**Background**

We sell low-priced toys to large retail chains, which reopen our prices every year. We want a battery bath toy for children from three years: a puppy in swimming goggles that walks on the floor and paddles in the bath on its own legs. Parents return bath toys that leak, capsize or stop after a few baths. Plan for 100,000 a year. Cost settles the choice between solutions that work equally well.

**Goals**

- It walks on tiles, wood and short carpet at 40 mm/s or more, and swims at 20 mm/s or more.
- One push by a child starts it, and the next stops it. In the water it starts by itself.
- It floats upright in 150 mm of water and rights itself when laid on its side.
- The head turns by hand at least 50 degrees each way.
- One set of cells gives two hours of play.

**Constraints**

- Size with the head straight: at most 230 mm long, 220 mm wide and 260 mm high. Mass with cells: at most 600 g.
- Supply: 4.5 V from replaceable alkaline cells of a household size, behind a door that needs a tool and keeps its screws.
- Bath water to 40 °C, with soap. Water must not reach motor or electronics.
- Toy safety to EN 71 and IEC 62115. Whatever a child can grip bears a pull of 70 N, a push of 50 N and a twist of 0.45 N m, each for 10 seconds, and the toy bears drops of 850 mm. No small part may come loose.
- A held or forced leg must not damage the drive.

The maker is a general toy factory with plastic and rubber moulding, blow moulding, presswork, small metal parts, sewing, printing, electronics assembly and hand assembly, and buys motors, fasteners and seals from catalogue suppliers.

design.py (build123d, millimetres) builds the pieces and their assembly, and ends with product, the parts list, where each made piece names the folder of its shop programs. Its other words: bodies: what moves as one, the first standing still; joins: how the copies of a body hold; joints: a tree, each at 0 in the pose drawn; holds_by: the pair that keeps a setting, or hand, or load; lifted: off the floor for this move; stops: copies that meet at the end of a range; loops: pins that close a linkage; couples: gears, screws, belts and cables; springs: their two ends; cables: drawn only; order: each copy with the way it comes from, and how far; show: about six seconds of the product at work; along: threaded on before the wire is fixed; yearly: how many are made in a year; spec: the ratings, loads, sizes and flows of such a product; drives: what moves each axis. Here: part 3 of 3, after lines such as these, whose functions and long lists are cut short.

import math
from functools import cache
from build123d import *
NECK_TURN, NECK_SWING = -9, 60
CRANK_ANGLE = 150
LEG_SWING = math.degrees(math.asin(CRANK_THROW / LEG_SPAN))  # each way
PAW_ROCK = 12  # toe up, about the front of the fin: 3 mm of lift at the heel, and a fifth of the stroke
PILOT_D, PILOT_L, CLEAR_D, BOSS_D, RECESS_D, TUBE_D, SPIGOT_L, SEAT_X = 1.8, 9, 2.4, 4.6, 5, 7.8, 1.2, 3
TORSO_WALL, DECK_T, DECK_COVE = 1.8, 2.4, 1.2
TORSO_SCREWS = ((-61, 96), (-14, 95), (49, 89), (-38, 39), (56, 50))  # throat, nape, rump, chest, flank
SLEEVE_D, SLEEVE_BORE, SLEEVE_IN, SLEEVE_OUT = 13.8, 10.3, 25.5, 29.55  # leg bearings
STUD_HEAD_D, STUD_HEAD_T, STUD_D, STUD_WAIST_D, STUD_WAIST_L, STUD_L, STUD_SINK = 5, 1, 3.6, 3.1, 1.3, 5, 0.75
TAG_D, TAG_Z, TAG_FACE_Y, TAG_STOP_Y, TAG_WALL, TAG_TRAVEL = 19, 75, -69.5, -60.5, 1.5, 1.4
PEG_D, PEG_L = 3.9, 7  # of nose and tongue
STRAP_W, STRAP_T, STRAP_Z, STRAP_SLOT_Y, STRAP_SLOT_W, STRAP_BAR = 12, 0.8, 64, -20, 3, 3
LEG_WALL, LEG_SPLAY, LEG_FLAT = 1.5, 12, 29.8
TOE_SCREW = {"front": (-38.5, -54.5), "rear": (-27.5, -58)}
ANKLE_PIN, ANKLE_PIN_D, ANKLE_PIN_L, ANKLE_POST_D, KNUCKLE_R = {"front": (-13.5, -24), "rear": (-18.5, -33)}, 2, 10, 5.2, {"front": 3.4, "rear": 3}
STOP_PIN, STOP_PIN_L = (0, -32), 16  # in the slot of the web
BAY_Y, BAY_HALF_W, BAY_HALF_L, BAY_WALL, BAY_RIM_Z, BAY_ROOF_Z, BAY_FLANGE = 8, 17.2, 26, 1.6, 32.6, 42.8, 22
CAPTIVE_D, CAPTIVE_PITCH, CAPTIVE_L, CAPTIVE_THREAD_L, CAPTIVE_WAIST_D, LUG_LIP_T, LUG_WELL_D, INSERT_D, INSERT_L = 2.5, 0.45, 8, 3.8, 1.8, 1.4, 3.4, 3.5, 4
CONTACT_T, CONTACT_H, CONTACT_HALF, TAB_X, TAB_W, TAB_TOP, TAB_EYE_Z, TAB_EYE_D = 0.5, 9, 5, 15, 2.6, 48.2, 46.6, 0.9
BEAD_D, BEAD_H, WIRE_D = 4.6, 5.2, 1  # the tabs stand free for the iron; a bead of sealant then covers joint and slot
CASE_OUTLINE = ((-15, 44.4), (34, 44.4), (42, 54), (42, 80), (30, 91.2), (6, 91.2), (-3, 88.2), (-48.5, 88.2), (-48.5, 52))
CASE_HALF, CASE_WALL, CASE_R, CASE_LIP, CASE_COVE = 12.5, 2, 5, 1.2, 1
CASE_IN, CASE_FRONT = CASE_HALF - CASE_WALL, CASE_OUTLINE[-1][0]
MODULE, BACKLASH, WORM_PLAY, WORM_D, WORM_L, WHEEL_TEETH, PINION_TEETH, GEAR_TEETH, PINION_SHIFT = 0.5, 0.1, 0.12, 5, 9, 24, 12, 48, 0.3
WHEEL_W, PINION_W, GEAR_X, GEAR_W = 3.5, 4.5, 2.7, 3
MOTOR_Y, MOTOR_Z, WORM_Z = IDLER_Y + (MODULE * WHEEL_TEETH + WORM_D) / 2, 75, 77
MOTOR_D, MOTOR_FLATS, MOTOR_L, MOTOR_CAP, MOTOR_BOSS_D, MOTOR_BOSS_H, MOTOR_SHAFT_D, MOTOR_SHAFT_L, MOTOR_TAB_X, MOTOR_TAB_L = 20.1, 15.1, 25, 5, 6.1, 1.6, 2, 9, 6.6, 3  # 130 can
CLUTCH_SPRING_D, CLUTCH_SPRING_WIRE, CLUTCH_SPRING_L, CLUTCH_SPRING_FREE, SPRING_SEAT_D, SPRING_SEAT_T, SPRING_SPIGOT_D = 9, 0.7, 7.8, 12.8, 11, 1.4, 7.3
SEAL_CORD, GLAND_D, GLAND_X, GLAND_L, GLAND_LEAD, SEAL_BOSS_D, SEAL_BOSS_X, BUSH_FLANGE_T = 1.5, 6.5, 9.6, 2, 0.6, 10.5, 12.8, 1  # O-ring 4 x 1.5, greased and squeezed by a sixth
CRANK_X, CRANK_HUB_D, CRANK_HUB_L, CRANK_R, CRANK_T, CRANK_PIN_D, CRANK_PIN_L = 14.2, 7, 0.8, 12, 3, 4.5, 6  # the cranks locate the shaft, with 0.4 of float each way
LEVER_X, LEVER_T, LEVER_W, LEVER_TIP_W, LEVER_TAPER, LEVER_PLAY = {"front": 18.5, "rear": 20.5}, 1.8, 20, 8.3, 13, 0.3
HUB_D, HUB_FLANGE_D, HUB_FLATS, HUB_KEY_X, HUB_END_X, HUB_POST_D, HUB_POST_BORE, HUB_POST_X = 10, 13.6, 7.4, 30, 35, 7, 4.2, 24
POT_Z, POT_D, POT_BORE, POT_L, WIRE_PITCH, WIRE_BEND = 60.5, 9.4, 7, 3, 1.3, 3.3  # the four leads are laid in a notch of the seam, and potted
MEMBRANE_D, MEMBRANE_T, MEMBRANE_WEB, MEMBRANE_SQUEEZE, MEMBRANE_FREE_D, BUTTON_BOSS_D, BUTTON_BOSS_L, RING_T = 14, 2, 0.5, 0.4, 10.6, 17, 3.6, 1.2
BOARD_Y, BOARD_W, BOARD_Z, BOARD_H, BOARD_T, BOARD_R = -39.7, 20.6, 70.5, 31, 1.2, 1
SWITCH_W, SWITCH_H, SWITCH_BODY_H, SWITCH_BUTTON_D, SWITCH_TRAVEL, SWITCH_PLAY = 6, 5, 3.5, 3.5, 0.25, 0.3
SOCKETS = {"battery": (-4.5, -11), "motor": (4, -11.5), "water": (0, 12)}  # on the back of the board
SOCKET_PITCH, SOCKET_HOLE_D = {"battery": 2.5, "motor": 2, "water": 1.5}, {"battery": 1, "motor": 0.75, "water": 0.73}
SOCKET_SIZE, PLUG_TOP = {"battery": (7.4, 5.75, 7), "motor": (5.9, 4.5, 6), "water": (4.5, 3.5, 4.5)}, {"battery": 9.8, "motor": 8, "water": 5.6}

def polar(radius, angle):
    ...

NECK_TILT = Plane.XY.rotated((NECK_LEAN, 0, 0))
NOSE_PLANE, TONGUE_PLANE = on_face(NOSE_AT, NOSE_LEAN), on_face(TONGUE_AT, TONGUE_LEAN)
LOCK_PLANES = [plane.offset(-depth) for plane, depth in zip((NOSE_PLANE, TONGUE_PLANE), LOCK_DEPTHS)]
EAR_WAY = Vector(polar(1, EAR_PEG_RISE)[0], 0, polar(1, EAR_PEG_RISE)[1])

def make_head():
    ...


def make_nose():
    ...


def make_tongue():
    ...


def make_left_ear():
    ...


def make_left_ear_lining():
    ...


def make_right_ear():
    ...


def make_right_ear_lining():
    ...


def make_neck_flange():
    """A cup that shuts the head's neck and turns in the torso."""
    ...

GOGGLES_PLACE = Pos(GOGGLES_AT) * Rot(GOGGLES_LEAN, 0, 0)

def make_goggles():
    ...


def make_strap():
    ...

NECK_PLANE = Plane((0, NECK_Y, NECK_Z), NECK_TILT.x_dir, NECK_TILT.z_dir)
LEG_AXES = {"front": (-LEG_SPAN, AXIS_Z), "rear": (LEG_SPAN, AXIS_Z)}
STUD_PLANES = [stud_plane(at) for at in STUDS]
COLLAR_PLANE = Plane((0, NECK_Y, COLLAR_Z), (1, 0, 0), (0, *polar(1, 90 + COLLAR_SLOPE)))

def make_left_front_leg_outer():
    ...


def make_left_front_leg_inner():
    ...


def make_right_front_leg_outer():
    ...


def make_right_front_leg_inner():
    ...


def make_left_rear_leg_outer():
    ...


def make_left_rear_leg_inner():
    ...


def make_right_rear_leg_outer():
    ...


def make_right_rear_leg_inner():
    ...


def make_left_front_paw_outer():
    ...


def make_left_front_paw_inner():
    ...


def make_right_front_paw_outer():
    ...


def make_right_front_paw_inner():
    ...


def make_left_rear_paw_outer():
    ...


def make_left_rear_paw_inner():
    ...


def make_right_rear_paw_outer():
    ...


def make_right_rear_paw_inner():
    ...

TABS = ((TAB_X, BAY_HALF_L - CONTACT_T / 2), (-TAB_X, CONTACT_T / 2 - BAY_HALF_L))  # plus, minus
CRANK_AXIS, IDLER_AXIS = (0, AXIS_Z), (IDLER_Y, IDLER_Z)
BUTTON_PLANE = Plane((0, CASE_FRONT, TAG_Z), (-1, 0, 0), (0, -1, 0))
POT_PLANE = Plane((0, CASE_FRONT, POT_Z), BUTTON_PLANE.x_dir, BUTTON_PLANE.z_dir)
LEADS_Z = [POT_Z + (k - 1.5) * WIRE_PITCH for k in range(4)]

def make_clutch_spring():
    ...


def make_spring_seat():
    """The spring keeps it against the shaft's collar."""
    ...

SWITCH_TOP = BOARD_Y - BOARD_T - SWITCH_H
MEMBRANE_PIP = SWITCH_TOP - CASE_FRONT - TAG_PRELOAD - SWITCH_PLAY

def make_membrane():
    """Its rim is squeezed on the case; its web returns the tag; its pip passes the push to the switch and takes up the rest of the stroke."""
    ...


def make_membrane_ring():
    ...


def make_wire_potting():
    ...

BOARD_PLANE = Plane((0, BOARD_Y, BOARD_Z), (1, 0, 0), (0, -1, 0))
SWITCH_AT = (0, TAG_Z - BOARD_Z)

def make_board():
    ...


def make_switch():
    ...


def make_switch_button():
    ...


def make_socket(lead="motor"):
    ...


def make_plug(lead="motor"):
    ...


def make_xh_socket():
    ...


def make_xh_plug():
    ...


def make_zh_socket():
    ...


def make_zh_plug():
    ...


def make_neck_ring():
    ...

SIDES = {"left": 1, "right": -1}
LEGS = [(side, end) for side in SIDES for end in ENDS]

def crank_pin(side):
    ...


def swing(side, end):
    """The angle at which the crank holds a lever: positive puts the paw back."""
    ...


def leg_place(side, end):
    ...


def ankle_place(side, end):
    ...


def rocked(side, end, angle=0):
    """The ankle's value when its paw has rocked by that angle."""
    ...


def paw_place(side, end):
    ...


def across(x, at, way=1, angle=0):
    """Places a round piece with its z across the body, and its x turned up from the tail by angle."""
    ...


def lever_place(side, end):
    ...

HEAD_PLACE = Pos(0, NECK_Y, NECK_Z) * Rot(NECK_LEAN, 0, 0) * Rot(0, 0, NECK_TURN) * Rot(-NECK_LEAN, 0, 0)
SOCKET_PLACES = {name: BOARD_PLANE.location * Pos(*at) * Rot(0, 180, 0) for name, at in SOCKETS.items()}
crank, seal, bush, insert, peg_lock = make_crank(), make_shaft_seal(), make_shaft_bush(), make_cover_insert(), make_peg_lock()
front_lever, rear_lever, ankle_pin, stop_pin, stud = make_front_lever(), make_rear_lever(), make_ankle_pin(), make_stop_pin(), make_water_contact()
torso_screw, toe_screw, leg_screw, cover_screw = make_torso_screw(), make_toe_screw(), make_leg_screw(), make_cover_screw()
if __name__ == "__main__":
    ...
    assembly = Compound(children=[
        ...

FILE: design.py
        across(GEAR_X - CLUTCH_SPRING_L, CRANK_AXIS) * make_clutch_spring(),  # Clutch spring-1
        across(GEAR_X - CLUTCH_SPRING_L, CRANK_AXIS) * make_spring_seat(),  # Spring seat-1
        *[across(way * (GLAND_X + GLAND_L / 2), CRANK_AXIS) * seal for way in (1, -1)],  # Shaft seal
        *[across(way * SEAL_BOSS_X, CRANK_AXIS, way) * bush for way in (1, -1)],  # Shaft bush
        *[across(way * CRANK_X, CRANK_AXIS, way, CRANK_ANGLE + 180 * (way > 0)) * crank for way in (1, -1)],  # Crank
        POT_PLANE.location * make_wire_potting(),  # Wire potting-1
        BUTTON_PLANE.location * make_membrane(),  # Membrane-1
        BUTTON_PLANE.location * make_membrane_ring(),  # Membrane ring-1
        BOARD_PLANE.location * make_board(),  # Board-1
        BOARD_PLANE.location * Pos(*SWITCH_AT, BOARD_T) * make_switch(),  # Switch-1
        BOARD_PLANE.location * Pos(*SWITCH_AT, BOARD_T) * make_switch_button(),  # Switch button-1
        SOCKET_PLACES["battery"] * make_xh_socket(),  # XH socket-1
        SOCKET_PLACES["battery"] * make_xh_plug(),  # XH plug-1
        SOCKET_PLACES["motor"] * make_socket(),  # Socket-1
        SOCKET_PLACES["motor"] * make_plug(),  # Plug-1
        SOCKET_PLACES["water"] * make_zh_socket(),  # ZH socket-1
        SOCKET_PLACES["water"] * make_zh_plug(),  # ZH plug-1
        *[lever_place(side, "front") * front_lever for side in SIDES],  # Front lever
        *[lever_place(side, "rear") * rear_lever for side in SIDES],  # Rear lever
        leg_place("left", "front") * make_left_front_leg_outer(),  # Left front leg outer-1

        leg_place("left", "front") * make_left_front_leg_inner(),  # Left front leg inner-1
        leg_place("left", "rear") * make_left_rear_leg_outer(),  # Left rear leg outer-1
        leg_place("left", "rear") * make_left_rear_leg_inner(),  # Left rear leg inner-1
        leg_place("right", "front") * make_right_front_leg_outer(),  # Right front leg outer-1
        leg_place("right", "front") * make_right_front_leg_inner(),  # Right front leg inner-1
        leg_place("right", "rear") * make_right_rear_leg_outer(),  # Right rear leg outer-1
        leg_place("right", "rear") * make_right_rear_leg_inner(),  # Right rear leg inner-1
        *[leg_place(side, end) * across(SIDES[side] * (HUB_END_X + LEG_WALL), (0, 0), SIDES[side]) * leg_screw for side, end in LEGS],  # Leg screw
        *[ankle_place(side, end) * across(-ANKLE_PIN_L / 2, ANKLE_PIN[end]) * ankle_pin for side, end in LEGS],  # Ankle pin
        *[ankle_place(side, end) * across(-STOP_PIN_L / 2, STOP_PIN) * stop_pin for side, end in LEGS],  # Stop pin
        paw_place("left", "front") * make_left_front_paw_outer(),  # Left front paw outer-1
        paw_place("left", "front") * make_left_front_paw_inner(),  # Left front paw inner-1
        paw_place("left", "rear") * make_left_rear_paw_outer(),  # Left rear paw outer-1
        paw_place("left", "rear") * make_left_rear_paw_inner(),  # Left rear paw inner-1
        paw_place("right", "front") * make_right_front_paw_outer(),  # Right front paw outer-1
        paw_place("right", "front") * make_right_front_paw_inner(),  # Right front paw inner-1
        paw_place("right", "rear") * make_right_rear_paw_outer(),  # Right rear paw outer-1
        paw_place("right", "rear") * make_right_rear_paw_inner(),  # Right rear paw inner-1
        *[paw_place(side, end) * across(-SIDES[side] * SEAT_X, TOE_SCREW[end], -SIDES[side]) * toe_screw for side, end in LEGS],  # Toe screw
        HEAD_PLACE * NECK_TILT.location * make_neck_flange(),  # Neck flange-1
        HEAD_PLACE * NECK_TILT.location * Pos(0, 0, -DECK_T / 2 - 0.2) * make_neck_ring(),  # Neck ring-1
        HEAD_PLACE * make_head(),  # Head-1
        HEAD_PLACE * NOSE_PLANE.location * make_nose(),  # Nose-1
        HEAD_PLACE * TONGUE_PLANE.location * make_tongue(),  # Tongue-1
        *[HEAD_PLACE * plane.location * peg_lock for plane in LOCK_PLANES],  # Peg lock
        HEAD_PLACE * make_left_ear(),  # Left ear-1
        HEAD_PLACE * make_left_ear_lining(),  # Left ear lining-1
        HEAD_PLACE * make_right_ear(),  # Right ear-1
        HEAD_PLACE * make_right_ear_lining(),  # Right ear lining-1
        HEAD_PLACE * GOGGLES_PLACE * make_goggles(),  # Goggles-1
        HEAD_PLACE * Pos(0, 0, STRAP_Z) * make_strap(),  # Strap-1
    ])


# ================================================================ Product
LEFT, RIGHT, AHEAD, BACK, ABOVE, BELOW = [1, 0, 0], [-1, 0, 0], [0, -1, 0], [0, 1, 0], [0, 0, 1], [0, 0, -1]
WHITE, VINYL, NATURAL = "#f1eff6 plastic", "#ececea plastic", "#f0ead8 plastic"
MOTOR, SWITCH = "small brushed DC motor 130, 6 V, 12500 rpm, knurled shaft", "tactile switch 6 x 6 x 5, surface mount, 1.6 N"
SPRUNG_CONTACTS = (("Cell spring-1", "Bridge contact-2", BACK), ("Cell spring-2", "Bridge contact-1", AHEAD), ("Cell spring-3", "Terminal contact-2", BACK))
SOCKET_COPIES, PLUG_COPIES = ["XH socket-1", "Socket-1", "ZH socket-1"], ["XH plug-1", "Plug-1", "ZH plug-1"]  # battery, motor, water
NECK_AT, NECK_AXIS = list(NECK_PLANE.origin), list(NECK_PLANE.z_dir)


def made(material, finish, *names, **more):
    return {name: {"folder": name.lower().replace(" ", "_"), "material": material, "finish": finish, **more} for name in names}


def copies(name, count):
    return [f"{name}-{k + 1}" for k in range(count)]


def shell(side, end, link, half):
    return f"{side.title()} {end} {link} {half}-1"


def lever_copy(side, end):
    return f"{end.title()} lever-{1 if side == 'left' else 2}"


def at(place, *point):
    return list((place * Pos(*point)).position)


def way(place, *direction):
    return list((place * Pos(*direction)).position - place.position)


def put(what, source=None, travel=40, **more):
    return {"put": what if isinstance(what, list) else [what], **({"from": source, "travel": travel} if source else {}), **more}


def leg_steps(number, side, end):
    """The inner shell is screwed to its lever, the paw goes on its two pins, and the outer shell closes the leg."""
    outward, inward, paw = [SIDES[side], 0, 0], [-SIDES[side], 0, 0], f"{side} {end} paw"
    return [{"group": paw, "steps": [put(shell(side, end, "paw", "outer")), put(shell(side, end, "paw", "inner"), inward), put(f"Toe screw-{number}", inward)]},
            put(shell(side, end, "leg", "inner"), outward), put(f"Leg screw-{number}", outward), put([f"Ankle pin-{number}", f"Stop pin-{number}"], outward),
            put(f"@{paw}", outward, 60), put(shell(side, end, "leg", "outer"), outward)]


def out_by_the_neck(plane):
    """Off a peg of the face, across the hollow head to the neck's axis, and out."""
    off, middle = plane.offset(-2 * PEG_L).origin, NECK_TILT.offset(30).origin
    return [way(HEAD_PLACE, *move) for move in (off - plane.origin, middle - off, NECK_TILT.z_dir * -50)]


def stride(quarter):
    """A quarter turn of the crank: two diagonal paws rock onto their heels as they push, and the other two come forward."""
    rock = {f"{side} {end} ankle": rocked(side, end, PAW_ROCK * (quarter % 4 == (2 if (side == "left") == (end == "front") else 0))) for side, end in LEGS}
    return {"move": {"crank": -90 * quarter, **rock}, "seconds": 0.2, "steady": True}


def wire(colour, *points):
    return {"d": WIRE_D, "finish": f"{colour} plastic", "through": [["frame", list(point), list(heading)] for point, heading in points]}


def plug_end(name, pole):
    return at(SOCKET_PLACES[name], -pole * SOCKET_PITCH[name] / 2, 0, PLUG_TOP[name]), AHEAD


def into_case(side, lead, lane, plug):
    """Round the front of the drive case, through its potted cup, and under the board at x = lane to below the plugs."""
    z, under = LEADS_Z[lead], BOARD_Z - BOARD_H / 2 - 1.3
    return [((side * WIRE_BEND, CASE_FRONT - POT_L - WIRE_BEND, z), (-side, 0, 0)), ((0, CASE_FRONT - POT_L, z), BACK), ((0, CASE_FRONT + CASE_WALL - 0.5, z), BACK),
            ((lane / 2, CASE_FRONT + CASE_WALL + 2.8, (z + under) / 2), (lane, 0, under - z)), ((lane, BOARD_Y - BOARD_T / 2, under), BACK), ((plug[0], plug[1], under - 1.4), BACK)]


def battery_wire(side):
    """It runs from the tab's eye along the battery box, under the torso's sockets and clear of the levers."""
    x, y = TABS[side < 0][0], BAY_Y + TABS[side < 0][1]
    lead, plug = 2 + (side < 0), plug_end("battery", side)[0]
    return wire("red" if side > 0 else "black", ((x, y, TAB_EYE_Z), AHEAD), ((x, -26, TAB_EYE_Z), AHEAD), ((side * 14.5, CASE_FRONT + 2, LEADS_Z[lead] - 3), (0, -1, 0.5)),
                *into_case(side, lead, plug[0], plug), ((plug[0], plug[1] + WIRE_BEND, plug[2] - WIRE_BEND), ABOVE), (plug, AHEAD))


def motor_wire(side):
    """It runs along the floor of the case, under the keel."""
    floor, x = CASE_OUTLINE[0][1] + CASE_WALL + 1.2, SOCKETS["motor"][0] + side * SOCKET_PITCH["motor"] / 2
    return wire("orange" if side > 0 else "blue", ((side * MOTOR_TAB_X, MOTOR_Y - 1, floor), AHEAD), ((x, -12, floor), AHEAD), ((x, -22, floor + 1.4), (0, -1, 0.25)),
                ((x, -27.5, 55), ABOVE), plug_end("motor", side))


def water_wire(side):
    """It leaves the stud's hollow end, and rises beside the front of the drive case."""
    stud, lead, plug = STUD_PLANES[side < 0], int(side > 0), plug_end("water", side)[0]
    end, behind = stud.offset(-STUD_L).origin, plug[1] + WIRE_BEND + 1
    turn = end - stud.z_dir * (WIRE_BEND - 0.5) + Vector(side * (WIRE_BEND + 0.5), 0, 0)
    return wire("yellow", (stud.offset(1 - STUD_L).origin, -stud.z_dir), (turn, (side, 0, 0)), ((side * 9, CASE_FRONT - 3.5, 53.5), (0, -0.4, 1)),
                *into_case(side, lead, 5 + side, plug), ((plug[0], behind, 57), ABOVE), ((plug[0], behind, plug[2] - WIRE_BEND - 1), ABOVE), (plug, AHEAD))


product = {
    "name": "Swimming puppy bath toy",
    "yearly": 100000,
    "pieces": {
        **made("ABS", WHITE, "Torso left", "Torso right", "Tail left", "Tail right", "Battery box", "Battery cover", "Neck flange", "Case left", "Case right", "Membrane ring"),
        **made("ABS", WHITE, *(shell(side, end, link, half)[:-2] for side, end in LEGS for link in ("leg", "paw") for half in ("outer", "inner"))),
        **made("PVC", VINYL, "Head"),
        **made("TPE", VINYL, "Left ear", "Left ear lining", "Right ear", "Right ear lining"),
        **made("PVC", "#101010 plastic", "Nose"),
        **made("PVC", "#f2a9ae plastic", "Tongue"),
        **made("PC", "#0070f0 clear", "Goggles"),
        **made("fabric", "black fabric", "Strap", flexible=True),
        **made("TPE", "#e3121b plastic", "Collar"),
        **made("ABS", "#e3121b plastic", "Tag"),
        **made("acetal (POM)", NATURAL, "Worm", "Output gear", "Clutch disc", "Spring seat", "Crank", "Front lever", "Rear lever"),
        **made("PA6", NATURAL, "Worm wheel", "Shaft bush"),
        **made("silicone", "light grey rubber", "Membrane"),
        **made("foam", "light grey rubber", "Gasket", "Float"),  # closed-cell EPDM and polyurethane
        **made("mild steel S235", "zinc steel", "Keel"),
        **made("stainless steel 304", "stainless steel", "Water contact", "Crankshaft", "Clutch spring"),
        **made("stainless steel 304", "nickel", "Cell spring"),
        **made("stainless spring steel 301", "nickel", "Bridge contact", "Terminal contact"),
        **made("FR4", "green", "Board"),
        "Motor": {"bought": MOTOR, "material": "steel", "finish": "zinc steel", "grams": 16.6},
        "Motor shaft": {"bought": MOTOR, "material": "steel", "finish": "steel", "grams": 0.27},
        "Switch": {"bought": SWITCH, "material": "pa6", "finish": "black plastic", "grams": 0.25},
        "Switch button": {"bought": SWITCH, "material": "pom", "finish": "grey plastic", "grams": 0.034},
        "XH socket": {"bought": "JST B2B-XH-A socket, 2 ways, 3 A", "material": "pa6", "finish": "white plastic", "grams": 0.25},
        "XH plug": {"bought": "JST XHP-2 plug, 2 ways, 3 A", "material": "pa6", "finish": "white plastic", "grams": 0.2},
        "Socket": {"bought": "JST B2B-PH-K socket, 2 ways, 2 A", "material": "pa6", "finish": "white plastic", "grams": 0.15},
        "Plug": {"bought": "JST PHR-2 plug, 2 ways, 2 A", "material": "pa6", "finish": "white plastic", "grams": 0.1},
        "ZH socket": {"bought": "JST B2B-ZR socket, 2 ways, 1 A", "material": "pa6", "finish": "white plastic", "grams": 0.07},
        "ZH plug": {"bought": "JST ZHR-2 plug, 2 ways, 1 A", "material": "pa6", "finish": "white plastic", "grams": 0.04},
        "Tab potting": {"bought": "non-slump epoxy potting resin", "material": "epoxy", "finish": "black plastic", "grams": 0.13},
        "Wire potting": {"bought": "epoxy potting resin for wires", "material": "epoxy", "finish": "black plastic", "grams": 0.12},
        "Cell": {"bought": "CELL AAA", "grams": 11.5},
        "Shaft seal": {"bought": "ORING 4x1.5", "material": "rubber NBR"},
        "Neck ring": {"bought": "ORING 34x2", "material": "rubber NBR"},
        "Idler pin": {"bought": "ISO2338 2x20", "material": "stainless steel 304"},
        "Ankle pin": {"bought": "ISO2338 2x10", "material": "stainless steel 304"},
        "Stop pin": {"bought": "ISO2338 2x16", "material": "stainless steel 304"},
        "Torso screw": {"bought": "TAPPING 2.2x9.5", "material": "stainless steel 304"},
        "Leg screw": {"bought": "TAPPING 2.9x9.5", "material": "stainless steel 304"},
        "Toe screw": {"bought": "TAPPING 2.2x6.5", "material": "stainless steel 304"},
        "Cover screw": {"bought": "captive pan head screw M2.5x8, waisted, cross recess", "material": "stainless steel 304", "finish": "stainless steel", "grams": 0.46,
                        "threads": [{"male": True, "d": CAPTIVE_D, "pitch": CAPTIVE_PITCH, "from": [0, 0, CAPTIVE_THREAD_L - CAPTIVE_L], "to": [0, 0, -CAPTIVE_L]}]},
        "Cover insert": {"bought": "INSERT M2.5x4"},
        "Peg lock": {"bought": "push-on lock washer for 3.9 mm studs, 9 across", "material": "stainless spring steel 301", "finish": "stainless steel", "grams": 0.1},
    },
    "bodies": {
        "frame": ["Torso left-1", "Torso right-1"],
        "crank": ["Crankshaft-1", "Output gear-1", "Clutch disc-1", "Clutch spring-1", "Spring seat-1", *copies("Crank", 2)],
        "idler": ["Worm wheel-1"],
        "rotor": ["Motor shaft-1", "Worm-1"],
        **{f"{side} {end} leg": [lever_copy(side, end), shell(side, end, "leg", "outer"), shell(side, end, "leg", "inner"), f"Leg screw-{k + 1}", f"Ankle pin-{k + 1}", f"Stop pin-{k + 1}"] for k, (side, end) in enumerate(LEGS)},
        **{f"{side} {end} paw": [shell(side, end, "paw", "outer"), shell(side, end, "paw", "inner"), f"Toe screw-{k + 1}"] for k, (side, end) in enumerate(LEGS)},
        "head": ["Neck flange-1", "Neck ring-1", "Head-1", "Nose-1", "Tongue-1", *copies("Peg lock", 2), "Left ear-1", "Left ear lining-1", "Right ear-1", "Right ear lining-1", "Goggles-1", "Strap-1"],
        "tag": ["Tag-1"],
        "switch button": ["Switch button-1"],
    },
    "joins": [
        ["Tail left-1", "Tail right-1", "glue"], ["Case left-1", "Case right-1", "glue"], ["Float-1", "Case left-1", "glue"], ["Float-1", "Case right-1", "glue"], ["Gasket-1", "Battery cover-1", "glue"],
        ["Worm-1", "Motor shaft-1", "press"], *([copy, "Crankshaft-1", "press"] for copy in ("Clutch disc-1", *copies("Crank", 2))),
        ["Shaft bush-1", "Case left-1", "glue"], ["Shaft bush-2", "Case right-1", "glue"], ["Wire potting-1", "Case left-1", "glue"], ["Wire potting-1", "Case right-1", "glue"],
        ["Membrane ring-1", "Case left-1", "glue"], ["Membrane ring-1", "Case right-1", "glue"], ["Switch-1", "Board-1", "solder"],
        *([socket, "Board-1", "solder"] for socket in SOCKET_COPIES),
        *([plug, socket, "press"] for plug, socket in zip(PLUG_COPIES, SOCKET_COPIES)),  # they hold by their friction locks
        *([resin, "Battery box-1", "glue"] for resin in copies("Tab potting", 2)), *([resin, tab, "glue"] for resin, tab in zip(copies("Tab potting", 2), copies("Terminal contact", 2))),
        *([bridge, "Battery box-1", "glue"] for bridge in copies("Bridge contact", 2)), *([insert, "Battery box-1", "press"] for insert in copies("Cover insert", 2)),
        *([spring, plate, "weld"] for spring, plate, _ in SPRUNG_CONTACTS),
        *([shell(side, end, "leg", "outer"), shell(side, end, "leg", "inner"), "glue"] for side, end in LEGS),
        *([copy, "Head-1", "glue"] for copy in ("Neck flange-1", "Nose-1", "Tongue-1")), ["Peg lock-1", "Nose-1", "press"], ["Peg lock-2", "Tongue-1", "press"],
        *([f"{side.title()} ear-1", "Head-1", how] for side in SIDES for how in ("snap", "glue")),
        ["Collar-1", "Torso left-1", "glue"],  # one dab keeps it from riding up; it stretches to let the right half off
        ["Left ear lining-1", "Left ear-1", "weld"], ["Right ear lining-1", "Right ear-1", "weld"],
        ["Strap-1", "Goggles-1", "sew"], ["Strap-1", "Head-1", "tie"],  # the strap is sewn to itself, and only its stretch keeps the goggles on
    ],
    "joints": [
        {"name": "crank", "type": "hinge", "on": "frame", "moves": "crank", "at": [0, *CRANK_AXIS], "axis": LEFT},
        {"name": "idler", "type": "hinge", "on": "frame", "moves": "idler", "at": [0, *IDLER_AXIS], "axis": LEFT},
        {"name": "rotor", "type": "hinge", "on": "frame", "moves": "rotor", "at": [0, MOTOR_Y, MOTOR_Z], "axis": ABOVE},
        *({"name": f"{side} {'shoulder' if end == 'front' else 'hip'}", "type": "hinge", "on": "frame", "moves": f"{side} {end} leg", "at": [SIDES[side] * SLEEVE_OUT, *LEG_AXES[end]], "axis": LEFT,
           "range": [-LEG_SWING - swing(side, end), LEG_SWING - swing(side, end)]} for side, end in LEGS),
        *({"name": f"{side} {end} ankle", "type": "hinge", "on": f"{side} {end} leg", "moves": f"{side} {end} paw", "at": at(paw_place(side, end), 0, *ANKLE_PIN[end]), "axis": LEFT,
           "range": [rocked(side, end, PAW_ROCK), rocked(side, end)], "holds_by": "load", "lifted": True} for side, end in LEGS),
        {"name": "neck", "type": "hinge", "on": "frame", "moves": "head", "at": NECK_AT, "axis": NECK_AXIS, "range": [-NECK_SWING - NECK_TURN, NECK_SWING - NECK_TURN], "holds_by": ["Neck ring-1", "Torso left-1"]},  # the ring is greased
        {"name": "tag", "type": "slide", "on": "frame", "moves": "tag", "at": [0, TAG_FACE_Y, TAG_Z], "axis": BACK, "range": [0, TAG_TRAVEL]},
        {"name": "switch", "type": "slide", "on": "frame", "moves": "switch button", "at": [0, SWITCH_TOP, TAG_Z], "axis": BACK, "range": [0, SWITCH_TRAVEL]},
    ],
    "stops": [
        *({"joint": f"{side} {'shoulder' if end == 'front' else 'hip'}", "at": turn * LEG_SWING - swing(side, end), "between": [shell(side, end, "leg", "inner"), f"Torso {side}-1"]} for side, end in LEGS for turn in (-1, 1)),
        *({"joint": f"{side} {end} ankle", "at": rocked(side, end, angle), "between": [shell(side, end, "paw", "inner"), f"Stop pin-{k + 1}"]} for k, (side, end) in enumerate(LEGS) for angle in (0, PAW_ROCK)),
        {"joint": "neck", "at": -NECK_SWING - NECK_TURN, "between": ["Neck flange-1", "Torso left-1"]}, {"joint": "neck", "at": NECK_SWING - NECK_TURN, "between": ["Neck flange-1", "Torso right-1"]},
        {"joint": "tag", "at": 0, "between": ["Tag-1", "Torso left-1"]}, {"joint": "tag", "at": TAG_TRAVEL, "between": ["Tag-1", "Membrane ring-1"]},
    ],
    "loops": [{"between": [f"{side} {end} leg", "crank"], "type": "slot", "at": [SIDES[side] * (LEVER_X[end] + LEVER_T / 2), *crank_pin(side)], "axis": LEFT, "along": [0, *polar(1, swing(side, end))]} for side, end in LEGS],
    "couples": [
        {"follows": "idler", "drive": "crank", "ratio": -GEAR_TEETH / PINION_TEETH, "between": ["Worm wheel-1", "Output gear-1"]},
        {"follows": "rotor", "drive": "idler", "ratio": -WHEEL_TEETH, "between": ["Worm-1", "Worm wheel-1"]},
    ],
    "springs": [{"copy": "Membrane-1", "from": ["frame", [0, CASE_FRONT + MEMBRANE_PIP, TAG_Z]], "to": ["tag", [0, CASE_FRONT - MEMBRANE_T, TAG_Z]]}],
    # 0.7 mN m running, 2.7 at stall and 9400 rpm on 4.5 V, through 96:1 at 41% efficiency. The peak is what the clutch passes.
    # Worm, gears, idler pin and the clutch's teeth get silicone grease before the case is shut.
    # The cranks turn backward, so that each lever's quick stroke (149 degrees of the 360) drives its paw back.
    "drives": [{"joint": "crank", "by": ["Motor-1", "Motor shaft-1"], "rated": 0.027, "peak": 0.075, "speed": 500}],
    # Supply: one rail of 4.5 V from three AAA cells in series, 0.25 A running and 0.64 A stalled, behind a resettable fuse of 0.35 A (for a short) and a MOSFET that blocks reversed cells.
    # Battery: red and black wire from the eyes of the terminal contacts, through the potted cup of the drive case, to the XH plug (J1).
    # Motor: low-side MOSFET with a flyback diode, orange and blue wire from the PH plug (J2). No brake and no encoder; the worm holds the legs.
    # Stall: the controller reads a shunt of 0.3 ohm under the MOSFET. After a second over 0.33 A (0.1 V) it cuts the motor, until the tag is pressed again.
    # Water contacts: two yellow wires, crimped in them under heat-shrink with a glue lining, through the same cup to the ZH plug (J3); the controller pulses one contact and reads the other.
    # Start and stop: the tag presses the switch on the board through the membrane; a second press cuts the motor.
    "cables": [lead(side) for lead in (battery_wire, motor_wire, water_wire) for side in (1, -1)],
    # The leads come with their plugs and studs crimped on. They are plugged in, laid in the notch of the open case and potted once it is shut;
    # red and black are soldered in the tabs' eyes while the drive lies beside the battery box. The order leaves them out
    # The chassis is run and tested for leaks before it goes into the torso, and the torso before the legs are cemented.
    "order": [
        {"group": "motor", "steps": [put(["Motor-1", "Motor shaft-1"]), put("Worm-1", ABOVE, 15)]},
        {"group": "clutch", "steps": [put("Crankshaft-1"), *(put(copy, LEFT) for copy in ("Spring seat-1", "Clutch spring-1", "Output gear-1", "Clutch disc-1"))]},
        {"group": "board", "steps": [put("Board-1"), put(["Switch-1", "Switch button-1"], AHEAD, 10), put(SOCKET_COPIES, BACK, 10), put(PLUG_COPIES, BACK, 10)]},
        {"group": "drive", "steps": [
            put("Case right-1"), put("Idler pin-1", LEFT), put("@motor", LEFT), put("Worm wheel-1", LEFT), put("@clutch", LEFT, 50), put("@board", LEFT), put("Keel-1", LEFT), put("Case left-1", LEFT),
            put("Membrane-1", AHEAD, 10), put("Membrane ring-1", AHEAD, 10), put("Wire potting-1", in_place="poured"),
            *(put(copy, [sign, 0, 0]) for k, (side, sign) in enumerate(SIDES.items()) for copy in (f"Shaft seal-{k + 1}", f"Shaft bush-{k + 1}", f"Crank-{k + 1}", lever_copy(side, "front"), lever_copy(side, "rear"))),
            put("Tag-1", AHEAD, 20), put("Float-1", BACK, 20)]},
        *({"group": f"sprung contact {k + 1}", "steps": [put(plate), put(spring, source, 10)]} for k, (spring, plate, source) in enumerate(SPRUNG_CONTACTS)),
        {"group": "battery box", "steps": [
            put("Battery box-1"), put(copies("Cover insert", 2), BELOW, 15), put("Terminal contact-1", BELOW, 20), *(put(f"@sprung contact {k + 1}", BELOW, 20) for k in range(3))]},
        {"group": "tail", "steps": [put("Tail right-1"), put("Tail left-1", LEFT)]},
        {"group": "neck", "steps": [put("Neck flange-1"), put("Neck ring-1", NECK_AXIS, 10)]},
        {"group": "chassis", "steps": [put("@battery box"), put("@drive", ABOVE), put(copies("Tab potting", 2), in_place="poured")]},
        put("Torso right-1"), put("@chassis", LEFT, 70), put("@tail", LEFT), put("@neck", LEFT), put(copies("Water contact", 2), LEFT),
        put("Torso left-1", LEFT, 50), put(copies("Torso screw", len(TORSO_SCREWS)), RIGHT), put("Collar-1", list(COLLAR_PLANE.z_dir)),
        *(step for k, leg in enumerate(LEGS) for step in leg_steps(k + 1, *leg)),
        {"group": "cover", "steps": [put("Battery cover-1"), put("Gasket-1", ABOVE, 15)]},
        *(put(cell, path=[[0, 0, -12], [0, 90, 0]]) for cell in copies("Cell", 3)), put("@cover", path=[[0, 0, -2.5], [0, 100, 0]]), put(copies("Cover screw", 2), BELOW, 15),
        *({"group": f"{side} ear", "steps": [put(f"{side.title()} ear-1"), put(f"{side.title()} ear lining-1", way(HEAD_PLACE, -sign * EAR_WAY.X, 0, -EAR_WAY.Z))]} for side, sign in SIDES.items()),
        {"group": "head", "steps": [
            put("Head-1"), put("Nose-1", way(HEAD_PLACE, *NOSE_PLANE.z_dir), 15), put("Tongue-1", way(HEAD_PLACE, *TONGUE_PLANE.z_dir), 15),
            *(put(lock, path=out_by_the_neck(plane)) for lock, plane in zip(copies("Peg lock", 2), LOCK_PLANES)),
            *(put(f"@{side} ear", way(HEAD_PLACE, sign * EAR_WAY.X, 0, EAR_WAY.Z)) for side, sign in SIDES.items())]},
        put("@head", NECK_AXIS), put("Goggles-1", way(HEAD_PLACE, *AHEAD), 50), put("Strap-1", in_place="threaded"),
    ],
    "show": [
        {"move": {"neck": -NECK_TURN}, "seconds": 0.5},
        {"move": {"tag": TAG_TRAVEL, "switch": SWITCH_TRAVEL}, "seconds": 0.2}, {"move": {"tag": 0, "switch": 0}, "seconds": 0.2},
        *(stride(quarter) for quarter in range(1, 21)), {"move": {f"{side} {end} ankle": 0 for side, end in LEGS}, "seconds": 0.2},
        {"move": {"neck": 40}, "seconds": 0.5}, {"move": {"neck": -30}, "seconds": 0.7}, {"move": {"neck": 0}, "seconds": 0.4},
    ],
    # The loads are the abuse tests for toys, each held for 10 seconds: a pull of 70 N, a push of 50 N, a twist of 0.45 N m.
    "spec": {"grams": 450, "volts": 4.5, "size": [None, None, 229], "loads": [
        {"on": "Head-1", "newtons": 70, "way": NECK_AXIS}, {"on": "Tail left-1", "newtons": 70, "way": BACK},
        {"on": shell("left", "front", "paw", "outer"), "newtons": 70, "way": BELOW}, {"on": shell("left", "rear", "paw", "outer"), "newtons": 50, "way": RIGHT},
        {"on": shell("left", "rear", "paw", "outer"), "newtons": 70, "way": BACK}, {"on": "Left ear-1", "newtons": 70, "way": way(HEAD_PLACE, *EAR_WAY)}, {"joint": "tag", "newtons": 50}, {"joint": "neck", "newton_metres": 0.45}]},
}
